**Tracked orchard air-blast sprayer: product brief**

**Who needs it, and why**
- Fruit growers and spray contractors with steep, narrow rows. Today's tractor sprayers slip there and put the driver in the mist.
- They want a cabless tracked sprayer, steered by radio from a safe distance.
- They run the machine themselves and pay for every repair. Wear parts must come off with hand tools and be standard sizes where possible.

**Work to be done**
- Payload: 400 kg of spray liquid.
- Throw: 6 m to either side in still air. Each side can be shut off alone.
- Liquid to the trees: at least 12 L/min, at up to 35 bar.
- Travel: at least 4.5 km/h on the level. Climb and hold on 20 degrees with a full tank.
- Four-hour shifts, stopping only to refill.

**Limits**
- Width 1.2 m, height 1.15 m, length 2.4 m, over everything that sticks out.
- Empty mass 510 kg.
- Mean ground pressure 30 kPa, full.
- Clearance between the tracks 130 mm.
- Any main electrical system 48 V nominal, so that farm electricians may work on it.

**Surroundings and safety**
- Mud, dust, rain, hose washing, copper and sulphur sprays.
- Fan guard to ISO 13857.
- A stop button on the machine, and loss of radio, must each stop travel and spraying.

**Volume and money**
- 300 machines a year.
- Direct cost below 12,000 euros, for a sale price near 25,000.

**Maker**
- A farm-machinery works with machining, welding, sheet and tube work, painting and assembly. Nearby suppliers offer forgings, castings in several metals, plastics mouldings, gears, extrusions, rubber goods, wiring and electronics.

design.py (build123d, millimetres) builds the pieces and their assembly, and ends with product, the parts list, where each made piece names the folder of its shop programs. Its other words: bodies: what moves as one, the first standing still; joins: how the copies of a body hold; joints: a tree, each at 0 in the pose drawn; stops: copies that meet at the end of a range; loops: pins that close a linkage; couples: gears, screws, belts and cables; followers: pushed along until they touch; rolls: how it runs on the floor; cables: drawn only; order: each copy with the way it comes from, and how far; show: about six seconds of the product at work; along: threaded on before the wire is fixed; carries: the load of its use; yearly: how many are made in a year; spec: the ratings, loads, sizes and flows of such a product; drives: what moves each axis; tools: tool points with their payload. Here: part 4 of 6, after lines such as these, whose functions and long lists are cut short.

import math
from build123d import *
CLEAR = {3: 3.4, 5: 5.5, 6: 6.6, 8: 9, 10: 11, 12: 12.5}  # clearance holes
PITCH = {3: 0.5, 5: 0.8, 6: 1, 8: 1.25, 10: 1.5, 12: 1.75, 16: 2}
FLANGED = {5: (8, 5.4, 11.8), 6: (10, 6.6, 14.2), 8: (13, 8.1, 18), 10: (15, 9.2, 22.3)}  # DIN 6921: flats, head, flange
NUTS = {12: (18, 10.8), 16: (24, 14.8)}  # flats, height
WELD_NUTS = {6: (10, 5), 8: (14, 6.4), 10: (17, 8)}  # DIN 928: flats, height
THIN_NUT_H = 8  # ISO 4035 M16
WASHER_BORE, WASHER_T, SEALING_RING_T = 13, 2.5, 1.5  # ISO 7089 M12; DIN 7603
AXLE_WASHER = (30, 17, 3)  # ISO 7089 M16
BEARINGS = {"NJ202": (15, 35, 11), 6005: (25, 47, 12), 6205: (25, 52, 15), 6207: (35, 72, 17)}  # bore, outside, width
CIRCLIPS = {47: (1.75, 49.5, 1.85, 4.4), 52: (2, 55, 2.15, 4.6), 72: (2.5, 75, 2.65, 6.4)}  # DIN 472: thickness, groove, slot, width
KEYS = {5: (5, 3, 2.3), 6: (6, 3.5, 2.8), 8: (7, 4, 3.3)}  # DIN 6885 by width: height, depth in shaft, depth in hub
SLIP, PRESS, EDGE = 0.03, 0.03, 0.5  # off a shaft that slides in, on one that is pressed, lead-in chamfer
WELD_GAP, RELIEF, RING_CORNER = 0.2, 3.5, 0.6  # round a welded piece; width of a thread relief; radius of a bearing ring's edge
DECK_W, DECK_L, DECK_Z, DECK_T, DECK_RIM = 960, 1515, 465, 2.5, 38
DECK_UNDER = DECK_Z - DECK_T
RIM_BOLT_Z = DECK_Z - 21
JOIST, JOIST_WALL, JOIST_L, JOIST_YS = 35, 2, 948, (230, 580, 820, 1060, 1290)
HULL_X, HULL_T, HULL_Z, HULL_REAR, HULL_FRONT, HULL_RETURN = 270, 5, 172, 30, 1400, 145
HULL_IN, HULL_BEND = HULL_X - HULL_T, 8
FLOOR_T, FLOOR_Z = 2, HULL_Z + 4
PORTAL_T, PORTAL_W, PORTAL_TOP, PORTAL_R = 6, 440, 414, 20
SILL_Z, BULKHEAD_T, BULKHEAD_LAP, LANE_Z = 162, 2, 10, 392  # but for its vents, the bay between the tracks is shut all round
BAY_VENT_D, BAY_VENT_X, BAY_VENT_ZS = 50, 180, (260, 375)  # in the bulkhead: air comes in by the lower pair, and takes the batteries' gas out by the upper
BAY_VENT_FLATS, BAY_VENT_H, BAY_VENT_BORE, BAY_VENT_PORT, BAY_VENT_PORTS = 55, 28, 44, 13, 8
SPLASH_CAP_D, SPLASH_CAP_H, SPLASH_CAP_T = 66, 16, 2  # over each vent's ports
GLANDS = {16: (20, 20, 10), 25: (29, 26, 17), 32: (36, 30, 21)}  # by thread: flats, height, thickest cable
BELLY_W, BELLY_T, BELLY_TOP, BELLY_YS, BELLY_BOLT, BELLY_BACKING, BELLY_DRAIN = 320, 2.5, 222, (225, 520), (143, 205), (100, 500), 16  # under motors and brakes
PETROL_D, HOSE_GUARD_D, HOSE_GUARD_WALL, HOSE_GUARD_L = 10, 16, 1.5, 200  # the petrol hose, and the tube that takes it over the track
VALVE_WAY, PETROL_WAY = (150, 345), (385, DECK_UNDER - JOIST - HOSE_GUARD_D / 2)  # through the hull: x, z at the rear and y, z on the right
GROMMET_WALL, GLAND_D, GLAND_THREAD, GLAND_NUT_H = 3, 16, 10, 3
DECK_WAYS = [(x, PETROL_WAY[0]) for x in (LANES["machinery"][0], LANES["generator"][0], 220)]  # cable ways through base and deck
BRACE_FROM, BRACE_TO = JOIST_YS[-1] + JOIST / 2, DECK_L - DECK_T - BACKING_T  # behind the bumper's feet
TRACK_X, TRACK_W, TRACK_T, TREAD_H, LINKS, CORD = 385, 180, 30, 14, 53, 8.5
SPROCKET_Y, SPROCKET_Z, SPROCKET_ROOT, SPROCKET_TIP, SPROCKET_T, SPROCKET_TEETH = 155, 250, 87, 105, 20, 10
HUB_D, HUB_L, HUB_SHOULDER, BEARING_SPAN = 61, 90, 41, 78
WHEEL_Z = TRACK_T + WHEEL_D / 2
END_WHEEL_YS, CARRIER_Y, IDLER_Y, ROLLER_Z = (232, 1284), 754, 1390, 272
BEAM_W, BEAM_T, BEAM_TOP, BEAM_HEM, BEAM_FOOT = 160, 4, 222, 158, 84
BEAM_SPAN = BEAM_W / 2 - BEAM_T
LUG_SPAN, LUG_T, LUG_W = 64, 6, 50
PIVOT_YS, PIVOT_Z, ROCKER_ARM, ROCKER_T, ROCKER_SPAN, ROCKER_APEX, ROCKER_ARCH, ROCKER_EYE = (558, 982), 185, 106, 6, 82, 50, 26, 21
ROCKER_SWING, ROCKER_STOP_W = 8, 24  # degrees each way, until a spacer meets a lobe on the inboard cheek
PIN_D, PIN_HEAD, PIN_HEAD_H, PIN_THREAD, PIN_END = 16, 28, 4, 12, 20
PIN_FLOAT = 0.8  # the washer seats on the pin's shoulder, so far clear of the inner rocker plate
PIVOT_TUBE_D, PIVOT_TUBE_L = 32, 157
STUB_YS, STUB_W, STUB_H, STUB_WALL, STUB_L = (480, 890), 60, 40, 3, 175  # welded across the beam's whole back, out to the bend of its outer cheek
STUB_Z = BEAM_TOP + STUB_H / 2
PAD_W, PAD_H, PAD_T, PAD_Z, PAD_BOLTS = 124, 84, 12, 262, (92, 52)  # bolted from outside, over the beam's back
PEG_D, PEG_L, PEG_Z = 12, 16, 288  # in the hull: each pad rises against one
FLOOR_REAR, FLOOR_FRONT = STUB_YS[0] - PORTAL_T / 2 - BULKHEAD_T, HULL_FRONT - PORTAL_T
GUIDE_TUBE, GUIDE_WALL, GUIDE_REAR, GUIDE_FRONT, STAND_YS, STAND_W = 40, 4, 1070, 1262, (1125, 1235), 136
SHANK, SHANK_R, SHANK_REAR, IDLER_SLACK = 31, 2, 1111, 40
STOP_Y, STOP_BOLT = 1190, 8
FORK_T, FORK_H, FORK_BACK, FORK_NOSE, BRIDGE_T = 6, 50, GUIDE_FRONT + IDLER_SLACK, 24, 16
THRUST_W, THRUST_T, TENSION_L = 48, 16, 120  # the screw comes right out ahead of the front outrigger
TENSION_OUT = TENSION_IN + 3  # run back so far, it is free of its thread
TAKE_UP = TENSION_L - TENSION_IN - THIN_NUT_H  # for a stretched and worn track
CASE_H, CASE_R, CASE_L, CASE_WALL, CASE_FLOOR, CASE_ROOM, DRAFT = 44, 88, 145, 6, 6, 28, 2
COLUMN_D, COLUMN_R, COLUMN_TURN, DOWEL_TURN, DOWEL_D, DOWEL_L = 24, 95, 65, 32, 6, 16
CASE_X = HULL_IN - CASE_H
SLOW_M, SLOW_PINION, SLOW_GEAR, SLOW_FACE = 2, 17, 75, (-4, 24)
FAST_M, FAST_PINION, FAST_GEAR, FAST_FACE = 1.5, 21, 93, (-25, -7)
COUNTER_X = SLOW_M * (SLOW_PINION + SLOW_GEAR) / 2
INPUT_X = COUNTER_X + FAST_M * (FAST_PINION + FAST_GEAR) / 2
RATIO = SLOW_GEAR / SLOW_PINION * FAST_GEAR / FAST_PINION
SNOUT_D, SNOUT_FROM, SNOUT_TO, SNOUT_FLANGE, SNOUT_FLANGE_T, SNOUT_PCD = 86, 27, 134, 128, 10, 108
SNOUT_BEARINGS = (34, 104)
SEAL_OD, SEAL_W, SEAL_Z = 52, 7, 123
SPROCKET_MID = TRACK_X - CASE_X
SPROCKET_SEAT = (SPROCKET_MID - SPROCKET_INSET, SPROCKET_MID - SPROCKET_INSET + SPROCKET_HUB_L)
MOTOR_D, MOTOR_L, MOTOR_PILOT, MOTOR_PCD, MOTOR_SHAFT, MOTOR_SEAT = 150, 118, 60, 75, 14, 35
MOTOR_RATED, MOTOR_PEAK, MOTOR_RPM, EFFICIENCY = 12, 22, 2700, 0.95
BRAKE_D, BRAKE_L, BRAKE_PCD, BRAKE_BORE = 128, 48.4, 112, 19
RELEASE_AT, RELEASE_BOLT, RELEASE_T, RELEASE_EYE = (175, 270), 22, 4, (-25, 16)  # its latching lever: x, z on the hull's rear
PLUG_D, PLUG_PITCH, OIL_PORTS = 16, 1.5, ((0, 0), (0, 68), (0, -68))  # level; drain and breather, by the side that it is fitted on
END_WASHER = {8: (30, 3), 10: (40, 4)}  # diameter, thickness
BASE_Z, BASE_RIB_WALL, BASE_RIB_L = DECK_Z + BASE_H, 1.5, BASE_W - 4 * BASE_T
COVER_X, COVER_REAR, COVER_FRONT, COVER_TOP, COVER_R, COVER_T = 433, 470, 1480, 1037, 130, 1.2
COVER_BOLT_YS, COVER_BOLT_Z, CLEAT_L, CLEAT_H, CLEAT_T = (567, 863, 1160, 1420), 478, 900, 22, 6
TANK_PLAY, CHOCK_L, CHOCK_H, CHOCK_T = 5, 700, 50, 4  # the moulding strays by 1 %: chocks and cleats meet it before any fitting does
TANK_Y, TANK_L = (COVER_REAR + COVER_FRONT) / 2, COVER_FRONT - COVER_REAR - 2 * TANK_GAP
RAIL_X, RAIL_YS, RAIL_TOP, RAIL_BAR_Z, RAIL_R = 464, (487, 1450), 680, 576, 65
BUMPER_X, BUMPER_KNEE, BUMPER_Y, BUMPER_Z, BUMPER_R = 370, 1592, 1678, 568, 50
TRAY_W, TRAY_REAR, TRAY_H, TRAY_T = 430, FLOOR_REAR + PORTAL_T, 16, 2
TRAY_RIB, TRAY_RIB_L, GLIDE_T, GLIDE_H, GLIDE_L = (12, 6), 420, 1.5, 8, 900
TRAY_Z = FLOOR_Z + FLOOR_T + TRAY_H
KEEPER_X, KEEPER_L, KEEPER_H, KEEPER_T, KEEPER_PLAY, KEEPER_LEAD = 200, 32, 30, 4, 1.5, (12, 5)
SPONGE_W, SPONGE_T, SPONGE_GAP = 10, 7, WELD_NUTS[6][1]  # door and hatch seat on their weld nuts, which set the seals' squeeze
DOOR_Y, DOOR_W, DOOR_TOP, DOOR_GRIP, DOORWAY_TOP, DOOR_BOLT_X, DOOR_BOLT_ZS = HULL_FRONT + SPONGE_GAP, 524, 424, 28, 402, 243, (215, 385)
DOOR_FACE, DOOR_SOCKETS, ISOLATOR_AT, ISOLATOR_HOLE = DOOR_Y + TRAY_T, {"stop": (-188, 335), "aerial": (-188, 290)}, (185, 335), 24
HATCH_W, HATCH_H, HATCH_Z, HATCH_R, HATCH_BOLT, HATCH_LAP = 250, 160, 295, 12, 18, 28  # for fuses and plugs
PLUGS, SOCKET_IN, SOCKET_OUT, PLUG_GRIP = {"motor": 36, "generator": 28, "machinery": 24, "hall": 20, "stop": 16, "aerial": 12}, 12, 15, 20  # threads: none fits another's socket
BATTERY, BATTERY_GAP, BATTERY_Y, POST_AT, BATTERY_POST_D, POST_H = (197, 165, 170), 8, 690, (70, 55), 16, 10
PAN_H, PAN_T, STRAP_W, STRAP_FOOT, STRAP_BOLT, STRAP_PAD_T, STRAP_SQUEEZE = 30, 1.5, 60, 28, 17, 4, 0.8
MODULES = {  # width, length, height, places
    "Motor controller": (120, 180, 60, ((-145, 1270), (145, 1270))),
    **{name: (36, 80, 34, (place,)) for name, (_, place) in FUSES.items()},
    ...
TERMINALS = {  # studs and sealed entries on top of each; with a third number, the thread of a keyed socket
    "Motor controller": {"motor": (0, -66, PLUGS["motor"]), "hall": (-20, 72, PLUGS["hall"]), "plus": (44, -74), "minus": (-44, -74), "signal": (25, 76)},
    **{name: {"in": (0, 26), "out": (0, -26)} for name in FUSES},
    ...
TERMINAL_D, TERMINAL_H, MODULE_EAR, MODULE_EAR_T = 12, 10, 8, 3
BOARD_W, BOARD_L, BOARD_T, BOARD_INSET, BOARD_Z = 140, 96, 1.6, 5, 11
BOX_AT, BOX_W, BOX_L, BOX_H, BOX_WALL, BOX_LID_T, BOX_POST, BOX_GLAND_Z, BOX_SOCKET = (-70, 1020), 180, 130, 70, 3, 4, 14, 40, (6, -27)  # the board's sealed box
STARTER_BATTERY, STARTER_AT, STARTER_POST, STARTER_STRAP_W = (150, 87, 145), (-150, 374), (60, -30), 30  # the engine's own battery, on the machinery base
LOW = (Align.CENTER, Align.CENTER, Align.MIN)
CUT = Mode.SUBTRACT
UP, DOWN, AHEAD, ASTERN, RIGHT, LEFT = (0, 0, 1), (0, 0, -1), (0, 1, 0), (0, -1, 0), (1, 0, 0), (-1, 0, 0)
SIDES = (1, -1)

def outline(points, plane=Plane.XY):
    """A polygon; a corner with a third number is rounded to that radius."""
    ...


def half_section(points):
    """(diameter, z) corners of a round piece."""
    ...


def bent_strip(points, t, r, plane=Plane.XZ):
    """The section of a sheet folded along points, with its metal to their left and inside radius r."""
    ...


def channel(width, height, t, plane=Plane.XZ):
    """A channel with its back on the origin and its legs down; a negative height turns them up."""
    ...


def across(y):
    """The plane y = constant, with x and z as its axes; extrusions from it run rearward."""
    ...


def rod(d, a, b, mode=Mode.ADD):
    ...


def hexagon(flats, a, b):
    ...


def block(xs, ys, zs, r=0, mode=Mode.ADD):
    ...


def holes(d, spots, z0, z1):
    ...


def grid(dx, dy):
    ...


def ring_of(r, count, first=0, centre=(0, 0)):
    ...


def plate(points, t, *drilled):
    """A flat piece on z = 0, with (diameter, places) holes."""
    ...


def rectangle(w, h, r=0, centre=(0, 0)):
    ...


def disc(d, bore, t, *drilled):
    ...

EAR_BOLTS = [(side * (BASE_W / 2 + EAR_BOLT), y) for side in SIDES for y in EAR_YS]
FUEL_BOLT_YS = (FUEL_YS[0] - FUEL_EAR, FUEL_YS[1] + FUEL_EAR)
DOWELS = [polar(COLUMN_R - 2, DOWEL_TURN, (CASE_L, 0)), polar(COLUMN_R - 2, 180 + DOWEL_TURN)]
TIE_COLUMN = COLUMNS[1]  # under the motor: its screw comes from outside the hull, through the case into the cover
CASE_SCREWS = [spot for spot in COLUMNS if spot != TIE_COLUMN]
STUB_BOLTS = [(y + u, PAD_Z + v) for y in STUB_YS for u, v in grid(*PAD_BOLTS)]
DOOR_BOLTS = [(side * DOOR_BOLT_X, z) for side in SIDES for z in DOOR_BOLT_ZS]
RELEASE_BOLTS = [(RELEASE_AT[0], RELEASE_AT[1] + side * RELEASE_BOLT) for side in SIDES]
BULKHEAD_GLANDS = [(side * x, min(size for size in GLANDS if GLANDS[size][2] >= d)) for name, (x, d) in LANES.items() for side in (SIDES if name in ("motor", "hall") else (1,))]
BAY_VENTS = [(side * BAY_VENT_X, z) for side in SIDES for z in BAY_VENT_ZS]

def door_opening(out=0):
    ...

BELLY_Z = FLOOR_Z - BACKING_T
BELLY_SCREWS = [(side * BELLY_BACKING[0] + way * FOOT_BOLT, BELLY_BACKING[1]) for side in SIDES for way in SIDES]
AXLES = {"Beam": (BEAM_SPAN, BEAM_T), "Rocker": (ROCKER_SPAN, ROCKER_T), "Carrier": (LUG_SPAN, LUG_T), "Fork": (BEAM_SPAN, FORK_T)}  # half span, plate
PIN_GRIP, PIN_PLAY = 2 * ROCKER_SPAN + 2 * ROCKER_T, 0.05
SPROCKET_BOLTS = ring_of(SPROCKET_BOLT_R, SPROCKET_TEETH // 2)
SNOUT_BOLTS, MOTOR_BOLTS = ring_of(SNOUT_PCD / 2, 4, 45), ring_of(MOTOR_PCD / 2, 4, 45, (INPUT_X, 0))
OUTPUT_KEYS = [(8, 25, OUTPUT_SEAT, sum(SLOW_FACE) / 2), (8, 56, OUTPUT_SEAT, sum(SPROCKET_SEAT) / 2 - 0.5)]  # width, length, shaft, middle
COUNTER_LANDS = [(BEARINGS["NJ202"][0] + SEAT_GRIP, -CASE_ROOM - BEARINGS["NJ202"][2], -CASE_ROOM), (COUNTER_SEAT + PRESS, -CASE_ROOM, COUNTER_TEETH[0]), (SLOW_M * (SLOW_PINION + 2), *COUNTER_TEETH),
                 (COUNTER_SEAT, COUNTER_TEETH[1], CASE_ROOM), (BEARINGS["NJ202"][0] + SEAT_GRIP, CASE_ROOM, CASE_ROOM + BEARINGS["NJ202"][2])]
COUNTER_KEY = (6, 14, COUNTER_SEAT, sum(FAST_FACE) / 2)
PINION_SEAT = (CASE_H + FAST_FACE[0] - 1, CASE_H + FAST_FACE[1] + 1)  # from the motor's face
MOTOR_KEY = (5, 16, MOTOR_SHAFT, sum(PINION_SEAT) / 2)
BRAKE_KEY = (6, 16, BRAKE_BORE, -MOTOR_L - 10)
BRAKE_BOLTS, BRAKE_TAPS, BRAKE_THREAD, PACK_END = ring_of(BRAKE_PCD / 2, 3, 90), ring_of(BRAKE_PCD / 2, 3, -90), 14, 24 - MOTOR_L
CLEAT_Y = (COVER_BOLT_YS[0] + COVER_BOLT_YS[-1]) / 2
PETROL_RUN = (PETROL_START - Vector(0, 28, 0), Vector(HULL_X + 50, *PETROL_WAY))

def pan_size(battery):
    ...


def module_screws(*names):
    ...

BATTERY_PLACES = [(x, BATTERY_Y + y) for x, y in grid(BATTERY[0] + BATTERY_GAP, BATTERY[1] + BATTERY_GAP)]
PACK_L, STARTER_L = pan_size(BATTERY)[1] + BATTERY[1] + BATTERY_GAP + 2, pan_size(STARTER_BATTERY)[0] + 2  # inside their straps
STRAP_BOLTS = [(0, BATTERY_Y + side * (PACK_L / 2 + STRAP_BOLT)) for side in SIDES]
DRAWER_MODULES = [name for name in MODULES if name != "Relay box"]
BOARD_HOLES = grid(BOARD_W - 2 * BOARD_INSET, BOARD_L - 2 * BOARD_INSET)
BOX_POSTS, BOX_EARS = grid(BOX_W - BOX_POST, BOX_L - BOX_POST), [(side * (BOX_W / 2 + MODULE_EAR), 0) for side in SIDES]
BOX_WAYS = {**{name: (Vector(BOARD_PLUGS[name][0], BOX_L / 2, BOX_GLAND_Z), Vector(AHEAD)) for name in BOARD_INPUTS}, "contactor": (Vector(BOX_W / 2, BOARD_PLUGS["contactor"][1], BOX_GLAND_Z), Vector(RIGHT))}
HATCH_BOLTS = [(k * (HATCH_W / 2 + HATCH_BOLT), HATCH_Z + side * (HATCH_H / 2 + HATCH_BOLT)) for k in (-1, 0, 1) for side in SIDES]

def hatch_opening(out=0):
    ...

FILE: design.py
def make_door():
    """Its top edge is folded forward, as a grip and to shed water; its origin lies in the outer face."""
    with BuildPart() as door:
        extrude(bent_strip([(DOOR_GRIP, DOOR_TOP), (-TRAY_T, DOOR_TOP), (-TRAY_T, SILL_Z)], TRAY_T, TRAY_T, Plane.YZ), amount=DOOR_W / 2, both=True)
        with BuildSketch(across(0)) as openings:
            add(outline(hatch_opening()))
            for d, spots in ((CLEAR[6], DOOR_BOLTS + HATCH_BOLTS), (ISOLATOR_HOLE + 0.5, [ISOLATOR_AT]), *[(PLUGS[name] + 0.5, [spot]) for name, spot in DOOR_SOCKETS.items()]):
                with Locations(*spots):
                    Circle(d / 2)
        extrude(openings.sketch, amount=TRAY_T, mode=CUT)
    return door.part


def make_hatch():
    return plate(hatch_opening(HATCH_LAP), TRAY_T, (CLEAR[6], HATCH_BOLTS))


def sponge(opening):
    with BuildPart() as seal:
        extrude(outline(opening(SPONGE_W + 1)), amount=SPONGE_T)
        extrude(outline(opening(1)), amount=SPONGE_T, mode=CUT)
    return seal.part


def make_door_seal():
    return sponge(door_opening)


def make_hatch_seal():
    return sponge(hatch_opening)


def pan_for(battery):
    w, l = pan_size(battery)
    with BuildPart() as pan:
        extrude(channel(w, -PAN_H, PAN_T), amount=l / 2 - 2 * PAN_T, both=True)
        extrude(channel(l, -PAN_H, PAN_T, Plane.YZ), amount=w / 2 - 2 * PAN_T, both=True)
    return pan.part


def make_battery_pan():
    return pan_for(BATTERY)


def make_starter_pan():
    return pan_for(STARTER_BATTERY)


def strap_for(battery, span, width):
    half, top = span / 2, PAN_T + battery[2] + STRAP_PAD_T - STRAP_SQUEEZE
    with BuildPart() as strap:
        extrude(bent_strip([(-half - STRAP_FOOT, 0), (-half, 0), (-half, top), (half, top), (half, 0), (half + STRAP_FOOT, 0)], TRAY_T, TRAY_T, Plane.YZ), amount=width / 2, both=True)
        holes(CLEAR[6], [(0, side * (half + STRAP_BOLT)) for side in SIDES], 0, TRAY_T)
    return strap.part


def make_battery_strap():
    return strap_for(BATTERY, PACK_L, STRAP_W)


def make_starter_strap():
    return strap_for(STARTER_BATTERY, STARTER_L, STARTER_STRAP_W)


def make_strap_pad(width, span):
    return plate(rectangle(width, span - 22), STRAP_PAD_T)


def battery_case(size, posts):
    w, l, h = size
    with BuildPart() as battery:
        extrude(outline(rectangle(w, l, 6)), amount=h)
        for x, y in posts:
            rod(BATTERY_POST_D, (x, y, h), (x, y, h + POST_H))
    return battery.part


def make_battery():
    return battery_case(BATTERY, [(POST_AT[0], side * POST_AT[1]) for side in SIDES])


def make_starter_battery():
    return battery_case(STARTER_BATTERY, [(side * STARTER_POST[0], STARTER_POST[1]) for side in SIDES])


def make_socket(d):
    """Its flange bears on z = 0, and the plug comes from +z."""
    with BuildPart() as socket:
        revolve(half_section([(0, -SOCKET_IN), (d, -SOCKET_IN), (d, 0), (d + 8, 0), (d + 8, 3), (d, 3), (d, SOCKET_OUT), (d - 5, SOCKET_OUT), (d - 5, 5), (0, 5)]), Axis.Z)
        block((-1, 1), (d / 2 - 4, d / 2 - 2), (5, SOCKET_OUT))  # key
    return socket.part


def make_plug(d):
    top = PLUG_GRIP + d
    with BuildPart() as plug:
        revolve(half_section([(0, 5.5), (d - 8.4, 5.5), (d - 8.4, SOCKET_OUT), (d, SOCKET_OUT), (d, 5), (d + 8, 5), (d + 8, 22), (d + 2, 24), (d + 2, top - 2), (d, top), (0, top)]), Axis.Z)
    return plug.part


def module(name, fins=0, fin_l=26, turn=0):
    w, l, h, _ = MODULES[name]
    with BuildPart() as box:
        extrude(outline(rectangle(w, l, 4)), amount=h)
        extrude(outline(rectangle(min(w - 10, 40), l + 4 * MODULE_EAR, 4)), amount=MODULE_EAR_T)
        holes(CLEAR[5], [(0, side * (l / 2 + MODULE_EAR)) for side in SIDES], 0, MODULE_EAR_T)
        if fins:
            with Locations((0, 0, h)), GridLocations(w / (fins + 1), 0, fins, 1):
                Box(w / (fins + 1) / 2, fin_l, 16, mode=CUT)
        for x, y, *socket in TERMINALS[name].values():
            add(Pos(x, y, h) * Rot(0, 0, turn) * (make_socket(*socket) if socket else disc(TERMINAL_D, 0, TERMINAL_H)))
    return box.part


def make_motor_controller():
    return module("Motor controller", fins=7, fin_l=84)


def make_left_motor_controller():
    """Its sockets' keys are turned, so that only the left motor's plugs fit"""
    return module("Motor controller", fins=7, fin_l=84, turn=90)


def make_fuse_holder():
    return module("Main fuse")


def make_contactor():
    return module("Contactor")


def make_precharge_resistor():
    return module("Precharge resistor")


def make_shunt():
    return module("Shunt")


def make_converter():
    return module("Converter", fins=5)


def make_rectifier():
    return module("Rectifier", fins=5, fin_l=50)


def make_receiver():
    return module("Receiver")


def make_relay_box():
    return module("Relay box")


def make_isolator():
    """It bears on the door's inner face at z = 0; z points out."""
    with BuildPart() as isolator:
        revolve(half_section([(0, -38), (56, -38), (56, 0), (ISOLATOR_HOLE, 0), (ISOLATOR_HOLE, 16), (12, 16), (12, 34), (0, 34)]), Axis.Z)
        block((-11, 11), (-3, 3), (22, 44), 2)
        for side in SIDES:
            rod(8, (side * 14, 0, -38), (side * 14, 0, -52))
    return isolator.part


def make_control_board():
    return plate(rectangle(BOARD_W, BOARD_L, 3), BOARD_T, (3.2, BOARD_HOLES))


def make_control_box():
    with BuildPart() as box:
        extrude(outline(rectangle(BOX_W, BOX_L, BOX_POST / 2)), amount=BOX_H)
        with BuildSketch(Plane.XY.offset(BOX_WALL)):
            Rectangle(BOX_W - 2 * BOX_WALL, BOX_L - 2 * BOX_WALL)
            with Locations(*grid(BOX_W, BOX_L)):
                RectangleRounded(2 * BOX_POST, 2 * BOX_POST, BOX_POST / 2, mode=CUT)
        extrude(amount=BOX_H, mode=CUT)
        with Locations(*BOARD_HOLES):
            Cylinder(3.5, BOARD_Z, align=LOW)
        add(plate(rectangle(BOX_W + 4 * MODULE_EAR, 24, 4), MODULE_EAR_T, (CLEAR[5], BOX_EARS)))
        holes(3, BOARD_HOLES, BOX_WALL, BOARD_Z)
        holes(5, BOX_POSTS, BOX_H - 12, BOX_H)
        for mouth, way in BOX_WAYS.values():
            rod(GLAND_D + 0.5, mouth, mouth - way * BOX_WALL, CUT)
    return box.part


def make_control_box_lid():
    """The gasket in its groove is not drawn"""
    return plate(rectangle(BOX_W, BOX_L, BOX_POST / 2), BOX_LID_T, (CLEAR[5], BOX_POSTS), (PLUGS["machinery"] + 0.5, [BOX_SOCKET]))


def make_gland(d):
    """Its rubber sleeve, which closes on the one cable, is not drawn"""
    flats, height, cable_d = GLANDS[d]
    with BuildPart() as gland:
        rod(d, (0, 0, -GLAND_THREAD), (0, 0, 8))
        hexagon(flats, (0, 0, 0), (0, 0, 4))
        hexagon(flats, (0, 0, 8), (0, 0, height - 4))
        revolve(half_section([(0, height - 4), (flats - 1, height - 4), (flats - 1, height, 3.5), (0, height)]), Axis.Z)
        holes(cable_d + 0.4, [(0, 0)], -GLAND_THREAD, height)
    return gland.part

def make_vent():
    """The gauze across its bore is not drawn"""
    hem, roof = BAY_VENT_H - SPLASH_CAP_H, BAY_VENT_H - SPLASH_CAP_T
    with BuildPart() as vent:
        rod(SPLASH_CAP_D, (0, 0, hem), (0, 0, BAY_VENT_H))
        holes(SPLASH_CAP_D - 2 * SPLASH_CAP_T, [(0, 0)], hem, roof)
        rod(BAY_VENT_D, (0, 0, -GLAND_THREAD), (0, 0, roof))
        hexagon(BAY_VENT_FLATS, (0, 0, 0), (0, 0, 4))
        holes(BAY_VENT_BORE, [(0, 0)], -GLAND_THREAD, roof)
        for x, y in ring_of(BAY_VENT_D / 2 + EDGE, BAY_VENT_PORTS):
            rod(BAY_VENT_PORT, (0, 0, (hem + roof) / 2), (x, y, (hem + roof) / 2), CUT)
    return vent.part


def lock_nut(d, flats, height):
    with BuildPart() as nut:
        hexagon(flats, (0, 0, 0), (0, 0, height))
        holes(d, [(0, 0)], 0, height)
    return nut.part


def make_lock_nut(d):
    return lock_nut(d, d + 4, GLAND_NUT_H)


def make_grommet(hole, panel):
    bore, lip = hole - 2 * GROMMET_WALL, hole + GROMMET_WALL
    with BuildPart() as grommet:
        revolve(half_section([(bore, -GROMMET_WALL), (lip, -GROMMET_WALL), (lip, 0), (hole, 0), (hole, panel), (lip, panel), (lip, panel + GROMMET_WALL), (bore, panel + GROMMET_WALL)]), Axis.Z)
    return grommet.part


# ---------------------------------------------------------------- Standard parts

def make_flange_bolt(d, length):
    flats, head, flange = FLANGED[d]
    with BuildPart() as bolt:
        revolve(half_section([(0, -length), (d - 1.2, -length), (d, 0.6 - length), (d, 0), (flange, 0), (flange, 1.2), (flats - 1, 2.4), (0, 2.4)]), Axis.Z)
        hexagon(flats, (0, 0, 1.2), (0, 0, head))
    return bolt.part


def make_flange_nut(d):
    flats, _, flange = FLANGED[d]
    with BuildPart() as nut:
        revolve(half_section([(0, 0), (flange, 0), (flange, 1.2), (flats - 1, 2.4), (0, 2.4)]), Axis.Z)
        hexagon(flats, (0, 0, 1.2), (0, 0, d))
        holes(d, [(0, 0)], 0, d)
    return nut.part


def make_weld_nut(d):
    flats, height = WELD_NUTS[d]
    return plate(rectangle(flats, flats, 2), height, (d, [(0, 0)]))


def chamfered_hexagon(flats, height):
    with BuildPart() as nut:
        hexagon(flats, (0, 0, 0), (0, 0, height))
        revolve(half_section([(0, 0), (flats, 0), (1.16 * flats, flats / 16), (1.16 * flats, height - flats / 16), (flats, height), (0, height)]), Axis.Z, mode=Mode.INTERSECT)
    return nut.part


def make_thin_nut():
    with BuildPart() as nut:
        add(chamfered_hexagon(NUTS[16][0], THIN_NUT_H))
        holes(16, [(0, 0)], 0, THIN_NUT_H)
    return nut.part


def make_dome_nut():
    with BuildPart() as nut:
        add(chamfered_hexagon(NUTS[16][0], 12.8))
        revolve(half_section([(0, 12), (22.8, 12), (22.8, 32, 11.3), (0, 32)]), Axis.Z)
        holes(16, [(0, 0)], 0, 19.2)
    return nut.part


def make_pivot_nut():
    flats, height = NUTS[PIN_THREAD]
    with BuildPart() as nut:
        add(chamfered_hexagon(flats, height))
        revolve(half_section([(0, height), (17, height), (14.4, height + 3.6), (0, height + 3.6)]), Axis.Z)
        holes(PIN_THREAD, [(0, 0)], 0, height + 3.6)
    return nut.part


def make_pivot_washer():
    return disc(24, WASHER_BORE, WASHER_T)


def make_axle_washer():
    return disc(*AXLE_WASHER)


def make_tension_screw():
    with BuildPart() as screw:
        add(chamfered_hexagon(NUTS[16][0], 10))
        revolve(half_section([(0, 0), (16, 0), (16, 0.6 - TENSION_L), (14.8, -TENSION_L), (0, -TENSION_L)]), Axis.Z)
    return screw.part


def make_cap_screw(d, length):
    head = {5: 8.5, 6: 10, 8: 13, 10: 16}[d]
    with BuildPart() as screw:
        revolve(half_section([(0, -length), (d - 1.2, -length), (d, 0.6 - length), (d, 0), (head, 0), (head, 0.9 * d), (0.9 * head, d), (0, d)]), Axis.Z)
        with BuildSketch(Plane.XY.offset(d)):
            RegularPolygon(0.4 * d, 6, major_radius=False)
        extrude(amount=-0.55 * d, mode=CUT)
    return screw.part


def make_pan_screw(d, length):
    head, high = 1.9 * d, 0.75 * d
    with BuildPart() as screw:
        revolve(half_section([(0, -length), (0.76 * d, -length), (d, 0.12 * d - length), (d, 0), (head, 0), (head, 0.4 * high), (0.6 * head, high), (0, high)]), Axis.Z)
        with Locations((0, 0, high)):
            for turn in (0, 90):
                Box(0.9 * d, 0.2 * d, high, rotation=(0, 0, turn), mode=CUT)
    return screw.part


def bearing_shoulder(number):
    bore, outside, _ = BEARINGS[number]
    return bore + 0.32 * (outside - bore)


def ball_track(d, width):
    """The corners of the raceway, and of the row of balls or rollers that runs in it, which is drawn as a rib of the outer ring"""
    return [(d, 0.3 * width), (d - 2, 0.4 * width), (d - 2, 0.6 * width), (d, 0.7 * width)]


def make_inner_ring(number):
    (bore, _, width), shoulder = BEARINGS[number], bearing_shoulder(number)
    with BuildPart() as ring:
        revolve(half_section([(shoulder, 0), *ball_track(shoulder, width), (shoulder, width), (bore, width, RING_CORNER), (bore, 0, RING_CORNER)]), Axis.Z)
    return ring.part


def make_outer_ring(number):
    (bore, outside, width), seal = BEARINGS[number], bearing_shoulder(number) + 0.2
    land = outside - 0.3 * (outside - bore)
    with BuildPart() as ring:
        revolve(half_section([(seal, 0.3), (land, 0.3), (land, 0), (outside, 0, RING_CORNER), (outside, width, RING_CORNER), (land, width), (land, width - 0.3), (seal, width - 0.3),
                              *ball_track(seal, width)[::-1]]), Axis.Z)
    return ring.part


def make_circlip(bore):
    t, groove, _, width = CIRCLIPS[bore]
    with BuildPart() as ring:
        with BuildSketch():
            Circle(groove / 2)
            with Locations((0, -0.2 * width)):
                Circle(groove / 2 - 0.8 * width, mode=CUT)
            Rectangle(0.15 * bore, groove, align=(Align.CENTER, Align.MAX), mode=CUT)
        extrude(amount=t)
    return ring.part


def make_key(width, length):
    with BuildPart() as key:
        with BuildSketch():
            SlotOverall(length, width)
        extrude(amount=KEYS[width][0])
    return key.part


# ================================================================ Places, and the order of assembly

PLACES, BODIES, ORDER, JOINS, JOINTS, COUPLES, STOPS, LOOPS, DRIVES, FOLLOWERS = {}, {"frame": []}, [], [], [], [], [], [], [], []


def at(point, z=UP, x=None):
    return Plane(point, x or (RIGHT if abs(Vector(z).X) < 0.5 else AHEAD), z).location


def upright(x, y, z):
    """For a flat piece that stands across the machine, with its thickness toward the rear."""
    return at((x, y, z), ASTERN, RIGHT)


def copy(piece, place, body="frame"):
    PLACES.setdefault(piece, []).append(place)
    name = f"{piece}-{len(PLACES[piece])}"
    BODIES.setdefault(body, []).append(name)
    return name


def put(copies, way=None, travel=200, **more):
    return {"put": [copies] if isinstance(copies, str) else list(copies), **({"from": list(way), "travel": travel} if way else {}), **more}


def group(name, order):
    ORDER.append({"group": name, "steps": order})
    return "@" + name


def join(kind, first, *others):
    JOINS.extend([first, other, kind] for other in others)


def back(way):
    return tuple(-v for v in way)


def hinge(name, on, point, axis, **more):
    JOINTS.append({"name": name, "type": "hinge", "on": on, "moves": name, "at": list(point), "axis": list(axis), **more})


def move(way, length):
    return [length * v for v in way]


def screws(piece, places, body="frame", beyond=()):
    """The step that drives them in, each along its own axis; beyond is the rest of their way out."""
    copies, way, travel = [copy(piece, place, body) for place in places], Plane(places[0]).z_dir, float(piece.rpartition("x")[2]) + 4
    return put(copies, path=[move(way, travel), *beyond]) if beyond else put(copies, way, travel)


def bolts(size, points, way, body="frame", beyond=()):
    return screws(f"Bolt {size}", [at(p, way) for p in points], body, beyond)


def nuts(d, points, way, travel=14, beyond=()):
    copies = [copy(f"Nut M{d}", at(p, way)) for p in points]
    return put(copies, path=[move(way, travel), *beyond]) if beyond else put(copies, way, travel)


def through(size, points, way, grip):
    """Bolts with their heads at points, and nuts behind the grip."""
    return [bolts(size, points, way), nuts(int(size[1:].partition("x")[0]), [Vector(p) - Vector(way) * grip for p in points], back(way))]


def on(frame, spots, z):
    return [frame * Pos(x, y, z) for x, y in spots]


def bearing(number, place, inner, outer):
    return [copy(f"Inner ring {number}", place, inner), copy(f"Outer ring {number}", place, outer)]


def key(frame, width, length, shaft, z, body):
    place = frame * at((shaft / 2 - KEYS[width][1], 0, z), RIGHT, UP)
    return put(copy(f"Key {width}x{length}", place, body), Plane(place).z_dir, 30)


FLIP = Rot(180, 0, 0)


def fitted(piece, place, wall, beyond=(), outside=()):
    """A gland, vent or socket in a wall, and the lock nut behind it; beyond is the rest of the nut's way out, and outside the rest of the fitting's."""
    way, fitting, nut = Plane(place).z_dir, copy(piece, place), copy(f"Lock nut {piece.split()[-1]}", place * FLIP * Pos(0, 0, wall))
    return [put(fitting, path=[move(way, 16), *outside]) if outside else put(fitting, way, 16), put(nut, path=[move(way, -14), *beyond]) if beyond else put(nut, -way, 14)]


def build_frame():
    deck = copy("Deck", Pos(0, 0, DECK_Z))
    joists = [copy("Deck joist", at((-JOIST_L / 2, y, DECK_UNDER - JOIST / 2), RIGHT)) for y in JOIST_YS]
    sides = [copy("Right hull side", Pos(HULL_X, 0, 0)), copy("Left hull side", Pos(-HULL_X, 0, 0))]
    braces = [copy("Bumper brace", upright(side * BUMPER_X, BRACE_TO, DECK_UNDER - JOIST / 2)) for side in SIDES]
    walls = [*[copy("Hull rib", upright(0, y + PORTAL_T / 2, 0)) for y in STUB_YS], copy("Door frame", upright(0, HULL_FRONT, 0))]
    floor, bulkhead = copy("Hull floor", Pos(0, (FLOOR_FRONT + FLOOR_REAR) / 2, FLOOR_Z)), copy("Bulkhead", upright(0, FLOOR_REAR + BULKHEAD_T, 0))
    keepers = [copy("Drawer keeper", at((side * KEEPER_X - KEEPER_T / 2, FLOOR_REAR + BULKHEAD_T, TRAY_Z + KEEPER_PLAY), RIGHT)) for side in SIDES]
    trough = copy("Sump trough", Pos(0, TANK_Y, DECK_UNDER - JOIST))
    guard = copy("Hose guard", at(sum(PETROL_RUN, Vector()) / 2, PETROL_RUN[1] - PETROL_RUN[0], UP) * Pos(0, 0, -HOSE_GUARD_L / 2))
    cradle = [*[copy("Cover cleat", at((x, CLEAT_Y, DECK_Z), RIGHT, AHEAD)) for x in (COVER_X - COVER_T - CLEAT_T, COVER_T - COVER_X)],
              *[copy("Tank chock", upright(0, TANK_Y + way * (TANK_L / 2 + TANK_PLAY + CHOCK_T / 2) + CHOCK_T / 2, DECK_Z)) for way in SIDES]]
    under = [*[copy("Foot backing", at((side * RAIL_X, y, DECK_UNDER), DOWN, AHEAD)) for side in SIDES for y in RAIL_YS], *[copy("Ear backing", at((x, y, DECK_UNDER), DOWN)) for x, y in EAR_BOLTS],
             *[copy("Foot backing", at((side * BUMPER_X, DECK_L - DECK_T, RIM_BOLT_Z), ASTERN)) for side in SIDES], *[copy("Ear backing", at((DECK_W / 2 - DECK_T, y, RIM_BOLT_Z), LEFT)) for y in FUEL_BOLT_YS]]
    skids = [copy("Foot backing", at((side * BELLY_BACKING[0], BELLY_BACKING[1], FLOOR_Z), DOWN)) for side in SIDES]
    join("weld", deck, *joists, *braces, *sides, *walls, *cradle, *under, trough)
    join("weld", floor, *walls, bulkhead, *skids)  # the bay's seams are welded or sealed all round
    join("weld", walls[0], bulkhead)
    join("weld", bulkhead, *keepers)
    door_nuts = [copy("Weld nut M6", at((x, HULL_FRONT, z), AHEAD)) for x, z in DOOR_BOLTS]
    join("weld", walls[-1], *door_nuts)
    join("weld", joists[1], guard)
    flanks = []
    for side, hand, flank in zip(SIDES, ("right", "left"), sides):
        inward = (-side, 0, 0)
        studs = [*[copy("Weld nut M10", at((side * HULL_IN, y, z), inward)) for y, z in STUB_BOLTS], *[copy("Hull peg", at((side * HULL_IN, y, PEG_Z), back(inward))) for y in STUB_YS]]
        join("weld", flank, *walls, floor, trough, *studs)
        flanks.append(put(group(f"{hand} hull side", [put(flank), put(studs, inward, 30)]), DOWN, 320))
    ORDER.extend([put(deck), put(under, DOWN, 50), put(joists, DOWN, 60), put([*braces, guard], DOWN, 60), put(trough, DOWN, 60), *flanks, put(walls, DOWN, 330), put(floor, DOWN, 30), put(skids, DOWN, 20),
                  put(group("bulkhead", [put(bulkhead), put(keepers, AHEAD, 20)]), ASTERN, 50), put(door_nuts, AHEAD, 20), put(cradle, UP, 60)])
    for way in (*[upright(side * VALVE_WAY[0], HULL_REAR, VALVE_WAY[1]) for side in SIDES], at((HULL_X, *PETROL_WAY), RIGHT)):
        ORDER.extend(fitted(f"Gland M{GLAND_D}", way, HULL_T))
    for x, size in BULKHEAD_GLANDS:
        ORDER.extend(fitted(f"Gland M{size}", upright(x, FLOOR_REAR, LANE_Z), BULKHEAD_T, [move(DOWN, 100), move(AHEAD, 1000)]))
    for x, z in BAY_VENTS:
        ORDER.extend(fitted(f"Vent M{BAY_VENT_D}", upright(x, FLOOR_REAR, z), BULKHEAD_T, [move(UP, HATCH_Z - z), move(AHEAD, 1000)], [move(ASTERN, 40), move(DOWN, 300)]))
    release = upright(RELEASE_AT[0], HULL_REAR, RELEASE_AT[1])
    ORDER.extend([put([copy("Deck grommet", Pos(x, y, DECK_UNDER)) for x, y in DECK_WAYS], UP, 20), put([copy("Release bracket", release), copy("Release lever", release)], ASTERN, 20),
                  *through("M6x20", [(x, HULL_REAR - RELEASE_T, z) for x, z in RELEASE_BOLTS], ASTERN, RELEASE_T + HULL_T)])


def build_belly():
    belly, spots = copy("Belly plate", Location()), [Vector(side * BELLY_BOLT[0], HULL_REAR, BELLY_BOLT[1]) for side in SIDES]
    tab_nuts = [copy("Weld nut M8", at(spot + Vector(0, HULL_T + BELLY_T, 0), AHEAD)) for spot in spots]
    join("weld", belly, *tab_nuts)
    ORDER.extend([put(group("belly plate", [put(belly), put(tab_nuts, AHEAD, 20)]), DOWN, 90), bolts("M8x10", [(x, y, BELLY_Z - BELLY_T) for x, y in BELLY_SCREWS], DOWN), bolts("M8x16", spots, ASTERN)])


def build_gearbox(side, hand):
    out, inward = (side, 0, 0), (-side, 0, 0)
    frame = at((side * CASE_X, SPROCKET_Y, SPROCKET_Z), out, AHEAD)
    output, counter, rotor = (f"{hand} {part}" for part in ("sprocket", "countershaft", "motor"))
    counter_frame, motor_frame = frame * Pos(COUNTER_X, 0, 0), frame * Pos(INPUT_X, 0, -CASE_H)
    for name, place in ((output, frame), (counter, counter_frame), (rotor, motor_frame)):
        hinge(name, "frame", place.position, LEFT)

    shaft = copy("Output shaft", frame, output)
    rings = [bearing(6207, frame * Pos(0, 0, z), output, "frame") for z in SNOUT_BEARINGS]
    spindle = group(f"{hand} output shaft", [put(shaft), put(rings[0], inward, 70), put(rings[1], out, 100)])
    housing, seal = copy("Output housing", frame), copy("Shaft seal", frame * Pos(0, 0, SEAL_Z + SEAL_W) * FLIP)
    clip = copy("Circlip 72", frame * Pos(0, 0, SNOUT_BEARINGS[0] - CIRCLIPS[72][0]))
    snout = group(f"{hand} output housing", [put(housing), put(seal, inward, 120), put(spindle, inward, 170), put(clip, inward, 50)])
    join("press", shaft, rings[0][0], rings[1][0])
    join("press", housing, seal)
    join("snap", clip, housing)

    lay, wheel_gear = copy("Countershaft", counter_frame, counter), copy("Counter gear", counter_frame * Pos(0, 0, FAST_FACE[0]), counter)
    small = [bearing("NJ202", counter_frame * Pos(0, 0, z), counter, "frame") for z in (COUNTER_LANDS[0][1], COUNTER_LANDS[-1][1])]
    cluster = group(f"{hand} countershaft", [put(lay), key(counter_frame, *COUNTER_KEY, counter), put(wheel_gear, inward, 50), put(small[0], inward, 20), put(small[1], out, 20)])
    join("press", lay, wheel_gear, small[0][0], small[1][0])

    stator, armature = copy("Motor stator", motor_frame), copy("Motor rotor", motor_frame, rotor)
    pinion = copy("Motor pinion", motor_frame * Pos(0, 0, PINION_SEAT[0]), rotor)
    tail = motor_frame * Pos(0, 0, -MOTOR_L) * FLIP
    brake = [copy("Brake body", tail), copy("Brake disc", tail, rotor), copy("Brake yoke", tail)]
    motor = group(f"{hand} motor", [put([stator, armature]), key(motor_frame, *MOTOR_KEY, rotor), put(pinion, out, 30), key(motor_frame, *BRAKE_KEY, rotor), put(brake, inward, 40),
                                   screws("Cap screw M6x60", on(tail, BRAKE_BOLTS, BRAKE_L))])
    join("press", armature, pinion, brake[1])  # of the brake, only the keyed hub is pressed on; its disc floats on it
    cover = copy("Gear cover", frame * FLIP)
    ports = on(frame * FLIP, OIL_PORTS, CASE_H)
    plugs = [copy("Breather plug" if port.position.Z > SPROCKET_Z + 1 else "Oil plug", port * Pos(0, 0, SEALING_RING_T)) for port in ports]
    # Flange sealant on the joint face, the motor's face and the output housing's, and on every thread that reaches the oil, is not drawn
    lid = group(f"{hand} gear cover", [put(cover), put(motor, inward, 60), screws("Cap screw M6x20", on(frame, MOTOR_BOLTS, -MOTOR_SEAT)),
                                      put([copy("Sealing ring", port) for port in ports], inward, 20), put(plugs, inward, 20)])

    case, big = copy("Gear case", frame), copy("Output gear", frame * Pos(0, 0, SLOW_FACE[0]), output)
    dowels = [copy("Dowel", place) for place in on(frame, DOWELS, -DOWEL_L / 2)]
    hub = copy("Sprocket hub", frame * Pos(0, 0, SPROCKET_SEAT[0]), output)
    sprocket = copy("Sprocket", frame * Pos(0, 0, SPROCKET_MID - SPROCKET_T / 2), output)
    join("press", shaft, big, hub)  # a puller takes the hub by its flange's threads
    join("press", case, *dowels)
    wheel_group = group(f"{hand} sprocket", [put(hub), put(sprocket, out, 60), screws("Bolt M10x30", on(frame, SPROCKET_BOLTS, SPROCKET_MID + SPROCKET_T / 2), output)])
    # The cover slides on over bearing and dowels; the output shaft is turned until the pinion meshes
    meshed = group(f"{hand} gears", [put(cluster), put(big, ASTERN, 30)])
    box = group(f"{hand} gearbox", [
        put(case), put(snout, out, 80), screws("Bolt M8x25", on(frame, SNOUT_BOLTS, CASE_H + SNOUT_FLANGE_T)), key(frame, *OUTPUT_KEYS[0], output), put(meshed, inward, 80),
        put(dowels, inward, 20), put(lid, inward, 80), screws("Cap screw M10x60", on(frame * FLIP, CASE_SCREWS, CASE_H)), key(frame, *OUTPUT_KEYS[1], output)])
    ORDER.extend([put(box, DOWN, 220), bolts("M10x20", [(side * HULL_X, SPROCKET_Y + x, SPROCKET_Z + y) for x, y in CASE_SCREWS if y > -1], out),
                  screws("Cap screw M10x60", on(frame, [TIE_COLUMN], CASE_H + HULL_T)), put(wheel_group, out, 80), put(copy("Sprocket washer", frame * Pos(0, 0, SPROCKET_SEAT[1]), output), out, 20),
                  screws("Bolt M10x25", [frame * Pos(0, 0, SPROCKET_SEAT[1] + END_WASHER[10][1])], output)])
    COUPLES.extend([{"follows": counter, "drive": output, "ratio": -SLOW_GEAR / SLOW_PINION, "between": [lay, big]},
                    {"follows": rotor, "drive": counter, "ratio": -FAST_GEAR / FAST_PINION, "between": [pinion, wheel_gear]}])
    DRIVES.append({"joint": output, "by": [stator, armature], "rated": round(MOTOR_RATED * RATIO * EFFICIENCY), "peak": round(MOTOR_PEAK * RATIO * EFFICIENCY), "speed": round(6 * MOTOR_RPM / RATIO), "brake": True})
    return sprocket


def build_wheel(name, piece, kind, side, y, z, carrier, way_in):
    """A wheel on its bearings, and the steps that hang it on its axle."""
    out, inward = (side, 0, 0), (-side, 0, 0)
    frame, (span, cheek), width = at((side * TRACK_X, y, z), out, AHEAD), AXLES[kind], BEARINGS[6005][2]
    hinge(name, carrier, frame.position, LEFT)
    casting, clip = copy(piece, frame, name), copy("Circlip 47", frame * Pos(0, 0, BEARING_SPAN / 2), name)
    rings = [bearing(6005, frame * Pos(0, 0, v), carrier, name) for v in (-BEARING_SPAN / 2, BEARING_SPAN / 2 - width)]
    sleeve = "Beam spacer" if kind == "Fork" else f"{kind} spacer"
    join("press", casting, rings[0][1], rings[1][1])
    join("snap", clip, casting)
    outboard, inboard = (copy(sleeve, place * Pos(0, 0, BEARING_SPAN / 2), carrier) for place in (frame, frame * FLIP))
    unit = group(name, [put(casting), put(rings[0], out, 110), put(inboard, inward, 40), put(copy("Bearing spacer", frame * Pos(0, 0, width - BEARING_SPAN / 2), carrier), out, 100), put(rings[1], out, 50),
                        put(clip, out, 30), put(outboard, out, 40)])
    seat = frame * Pos(0, 0, span + cheek)
    nuts_on = [put(copy(part, seat * Pos(0, 0, v), carrier), out, 35) for part, v in (("Axle washer", 0), ("Axle nut", AXLE_WASHER[2]), ("Dome nut", AXLE_WASHER[2] + THIN_NUT_H))]
    return casting, inboard, [put(unit, way_in, 220), put(copy(f"{kind} axle", frame * Pos(0, 0, -span - cheek), carrier), inward, 220), *nuts_on]

def build_track(side, hand, sprocket):
    out, inward, x = (side, 0, 0), (-side, 0, 0), side * TRACK_X
    beam = copy(f"{hand.capitalize()} track beam", Pos(x, 0, 0))
    tubes = [copy("Pivot tube", at((x - PIVOT_TUBE_L / 2, y, PIVOT_Z), RIGHT)) for y in PIVOT_YS]
    lugs = [copy(piece, at((x + way * (LUG_SPAN + LUG_T / 2) - LUG_T / 2, CARRIER_Y, ROLLER_Z), RIGHT)) for piece, way in (("Carrier lug", side), ("Slotted lug", -side))]
    stubs = [copy("Outrigger", at((side * (HULL_X + PAD_T), y, STUB_Z), out)) for y in STUB_YS]
    pads = [copy("Outrigger pad", at((side * HULL_X, y, PAD_Z), out, (0, side, 0))) for y in STUB_YS]
    stands = [copy("Guide stand", upright(x, y, BEAM_TOP)) for y in STAND_YS]
    line = at((x, GUIDE_REAR, ROLLER_Z), AHEAD, LEFT)
    guide, thrust = copy("Guide tube", line), copy("Thrust plate", line * Pos(0, 0, -THRUST_T))
    join("weld", beam, *tubes, *lugs, *stubs, *stands)
    join("weld", guide, *stands, thrust)
    JOINS.extend([stub, pad, "weld"] for stub, pad in zip(stubs, pads))
    weldment = group(f"{hand} beam", [put(beam), put(tubes, out, 180), put(lugs, UP, 30), put(stubs, UP, 30), put(pads, inward, 30), put(stands, UP, 30), put(guide, UP, 60), put(thrust, ASTERN, 20)])
    order, wheels = [put(weldment)], {}

    def hang(name, *how):
        wheels[name], sleeve, more = build_wheel(name, *how)
        order.extend(more)
        return sleeve

    for end, y, tube in zip(("rear", "front"), PIVOT_YS, tubes):
        rocker, frame = f"{hand} {end} rocker", at((x, y, PIVOT_Z), RIGHT)
        hinge(rocker, "frame", frame.position, RIGHT, range=[-ROCKER_SWING, ROCKER_SWING], holds_by="load")  # the ground moves it
        for way in SIDES:
            bush = copy("Pivot bush", at((x + way * PIVOT_TUBE_L / 2, y, PIVOT_Z), (way, 0, 0)))
            join("press", tube, bush)
            order.append(put(bush, (way, 0, 0), 30))
        order.extend(put(copy(piece, frame * Pos(0, 0, way * (ROCKER_SPAN + ROCKER_T / 2) - ROCKER_T / 2), rocker), DOWN, 160) for piece, way in (("Keyed rocker plate", side), ("Rocker plate", -side)))
        order.append(put(copy("Pivot pin", at((x + side * PIN_GRIP / 2, y, PIVOT_Z), inward), rocker), out, 210))
        shoulder = at((x - side * (PIN_GRIP / 2 + PIN_FLOAT), y, PIVOT_Z), inward)
        order.extend([put(copy("Pivot washer", shoulder, rocker), inward, 30), put(copy("Pivot nut", shoulder * Pos(0, 0, WASHER_T), rocker), inward, 30)])
        for number, way in enumerate(SIDES[::-1], 1):
            sleeve = hang(f"{hand} {end} road wheel {number}", "Road wheel", "Rocker", side, y + way * ROCKER_ARM, WHEEL_Z, rocker, DOWN)
            STOPS.append({"joint": rocker, "at": way * ROCKER_SWING, "between": [sleeve, beam]})
    for end, y in zip(("rear", "front"), END_WHEEL_YS):
        hang(f"{hand} {end} end wheel", "End wheel", "Beam", side, y, WHEEL_Z, "frame", DOWN)
    hang(f"{hand} carrier roller", "Roller", "Carrier", side, CARRIER_Y, ROLLER_Z, "frame", UP)

    slide, screw, nut = f"{hand} idler slide", f"{hand} tension screw", f"{hand} lock nut"
    shank, bridge = copy("Fork shank", line * Pos(0, 0, SHANK_REAR - GUIDE_REAR), slide), copy("Fork bridge", at((x - BEAM_SPAN, FORK_BACK + BRIDGE_T / 2, ROLLER_Z), RIGHT), slide)
    cheeks = [copy("Fork cheek", at((x + v, IDLER_Y, ROLLER_Z), RIGHT), slide) for v in (BEAM_SPAN, -BEAM_SPAN - FORK_T)]
    join("weld", bridge, shank, *cheeks)
    order.append(put(group(f"{hand} fork", [put(shank), put(bridge, AHEAD, 20), put(cheeks, AHEAD, 30)]), AHEAD, 280))
    order.append(bolts("M8x25", [(x, STOP_Y, ROLLER_Z + GUIDE_TUBE / 2)], UP, slide))
    stop = order[-1]["put"][0]
    hang(f"{hand} idler", "Roller", "Fork", side, IDLER_Y, ROLLER_Z, slide, AHEAD)
    pusher, lock = copy("Tension screw", at((x, SHANK_REAR - TENSION_L, ROLLER_Z), ASTERN), screw), copy("Axle nut", at((x, GUIDE_REAR - THRUST_T, ROLLER_Z), ASTERN), nut)
    order.append(put(group(screw, [put(pusher), put(lock, AHEAD, 80)]), ASTERN, TENSION_OUT))
    per_mm, line_of = 360 / PITCH[16], {"at": [x, GUIDE_REAR, ROLLER_Z], "axis": list(AHEAD)}
    # The screw pushes the idler out against the track; its lock nut holds the screw, and the stop bolt clamps the shank in its tube
    JOINTS.extend([{"name": screw, "type": "screw", "on": "frame", "moves": screw, **line_of, "pitch": PITCH[16], "range": [-per_mm * TENSION_OUT, per_mm * TAKE_UP],
                    "after": {nut: -per_mm * TAKE_UP}, "comes_out": True, "holds_by": [lock, thrust]},
                   {"name": nut, "type": "screw", "on": screw, "moves": nut, **line_of, "pitch": PITCH[16], "range": [-per_mm * TAKE_UP, 0], "holds_by": [lock, thrust]},
                   {"name": slide, "type": "slide", "on": "frame", "moves": slide, **line_of, "range": [-IDLER_SLACK, TAKE_UP], "after": {screw: -per_mm * IDLER_SLACK}, "holds_by": [stop, guide]}])
    FOLLOWERS.append({"joint": slide, "between": [shank, pusher], "pushed": True})
    STOPS.extend([{"joint": slide, "at": -IDLER_SLACK, "between": [bridge, guide]}, {"joint": slide, "at": TAKE_UP, "between": [stop, guide]}, {"joint": screw, "at": per_mm * TAKE_UP, "between": [lock, thrust]},
                  {"joint": nut, "at": 0, "between": [lock, thrust]}, {"joint": nut, "at": -per_mm * TAKE_UP, "between": [lock, pusher]}])

    track = copy("Track", Pos(x, 0, 0))
    ORDER.extend([put(group(f"{hand} track frame", order), DOWN, 360), bolts("M10x30", [(side * (HULL_X + PAD_T), y, z) for y, z in STUB_BOLTS], out),
                  put(track, in_place="wound")])  # an endless track, levered over the wheels with the idler run back
    COUPLES.extend({"follows": name, "drive": f"{hand} sprocket", "between": [casting, sprocket], "belt": track} for name, casting in wheels.items())


def build_control_box():
    frame = Pos(*BOX_AT, TRAY_Z)
    lid = group("control box lid", [put(copy("Control box lid", frame * Pos(0, 0, BOX_H))), *fitted(f"Socket M{PLUGS['machinery']}", frame * Pos(*BOX_SOCKET, BOX_H + BOX_LID_T), BOX_LID_T)])
    return group("control box", [put(copy("Control box", frame)), *[step for mouth, way in BOX_WAYS.values() for step in fitted(f"Gland M{GLAND_D}", frame * at(mouth, way), BOX_WALL)],
                                 put(copy("Control board", frame * Pos(0, 0, BOARD_Z)), UP, 80), screws("Pan screw M3x6", on(frame, BOARD_HOLES, BOARD_Z + BOARD_T)),
                                 put(lid, UP, 30), screws("Box screw M5x12", on(frame, BOX_POSTS, BOX_H + BOX_LID_T))])


def strapped(name, place, height):
    strap, pad = copy(f"{name} strap", place), copy(f"{name} pad", place * Pos(0, 0, PAN_T + height - STRAP_SQUEEZE))
    join("glue", strap, pad)
    return put(group(f"{name.lower()} strap", [put(strap), put(pad, DOWN, 200)]), UP, height + 20)


def seat(unit, name, side=1):
    """Where a terminal or socket stands on its unit."""
    *_, height, places = MODULES[unit]
    return Vector(*places[0 if side < 0 else -1], (TRAY_Z if unit in DRAWER_MODULES else BASE_Z) + height) + Vector(TERMINALS[unit][name][:2])


SOCKETS = {**{(name, side): at(seat("Motor controller", name, side)) for name in ("motor", "hall") for side in SIDES}, ("generator", 1): at(seat("Rectifier", "in")),
           ("machinery", 1): Pos(*BOX_AT, TRAY_Z) * Pos(*BOX_SOCKET, BOX_H + BOX_LID_T), **{(name, 1): at((x, DOOR_FACE, z), AHEAD) for name, (x, z) in DOOR_SOCKETS.items()}}


def build_drawer():
    drawer, door = copy("Drawer", Pos(0, 0, TRAY_Z)), copy("Door", Pos(0, DOOR_FACE, 0))
    pans = [copy("Battery pan", Pos(x, y, TRAY_Z)) for x, y in BATTERY_PLACES]
    ribs = [copy("Drawer rib", at((-TRAY_RIB_L / 2, y, TRAY_Z - TRAY_T - TRAY_RIB[0] / 2), RIGHT)) for _, y in BATTERY_PLACES[:2]]
    glides = [copy("Glide strip", Pos(side * (TRAY_W - TRAY_T) / 2, TRAY_REAR + GLIDE_L / 2, TRAY_Z - TRAY_H)) for side in SIDES]
    hatch_nuts = [copy("Weld nut M6", at((x, DOOR_FACE, z), AHEAD)) for x, z in HATCH_BOLTS]
    hatch_face = DOOR_FACE + SPONGE_GAP + TRAY_T
    seals = [copy("Door seal", upright(0, DOOR_Y, 0)), copy("Hatch seal", upright(0, DOOR_FACE + (SPONGE_GAP + SPONGE_T) / 2, 0))]
    join("weld", drawer, door, *ribs, *pans)
    join("weld", door, *hatch_nuts)
    join("glue", drawer, *glides)
    join("glue", door, *seals)
    batteries = [copy("Battery", Pos(x, y, TRAY_Z + PAN_T) * Rot(0, 0, 0 if x > 0 else 180)) for x, y in BATTERY_PLACES]
    switch = at((ISOLATOR_AT[0], DOOR_Y, ISOLATOR_AT[1]), AHEAD)
    ears = module_screws(*DRAWER_MODULES) + [(BOX_AT[0] + x, BOX_AT[1] + y) for x, y in BOX_EARS]
    unit = group("drawer", [
        put(drawer), put(pans, UP, 20), put(ribs, DOWN, 20), put(door, AHEAD, 20), put(hatch_nuts, AHEAD, 20), put(glides, DOWN, 20), put(seals[0], ASTERN, 950), put(seals[1], AHEAD, 20),
        put(batteries, UP, 60), strapped("Battery", Pos(0, BATTERY_Y, TRAY_Z), BATTERY[2]), *through("M6x12", [(x, y, TRAY_Z + TRAY_T) for x, y in STRAP_BOLTS], UP, 2 * TRAY_T),
        put(build_control_box(), UP, 100), put([copy("Left motor controller" if name == "Motor controller" and x < 0 else name, Pos(x, y, TRAY_Z)) for name in DRAWER_MODULES for x, y in MODULES[name][3]], UP, 100),
        screws("Tapping screw 4.2x9.5", [Pos(x, y, TRAY_Z + MODULE_EAR_T) for x, y in ears]),
        put(copy("Isolator", switch), ASTERN, 60), put(copy(f"Lock nut M{ISOLATOR_HOLE}", switch * Pos(0, 0, TRAY_T)), AHEAD, 50),
        *[step for name in DOOR_SOCKETS for step in fitted(f"Socket M{PLUGS[name]}", SOCKETS[name, 1], TRAY_T)]])
    ORDER.extend([put(unit, AHEAD, 1050), bolts("M6x12", [(x, DOOR_FACE, z) for x, z in DOOR_BOLTS], AHEAD)])
    for (name, side), place in sorted(SOCKETS.items(), key=lambda socket: socket[1].position.Y):
        x, y, z = place.position
        by_hatch = [move(UP, HATCH_Z - z), [-x, 0, 0], move(AHEAD, hatch_face + 40 - y)]
        ORDER.append(put(copy(f"{'left ' if side < 0 else ''}{name} plug".capitalize(), place), path=[move(AHEAD, 20)] if name in DOOR_SOCKETS else by_hatch))
    ORDER.extend([put(copy("Hatch", upright(0, hatch_face, 0)), AHEAD, 60), bolts("M6x8", [(x, hatch_face, z) for x, z in HATCH_BOLTS], AHEAD)])
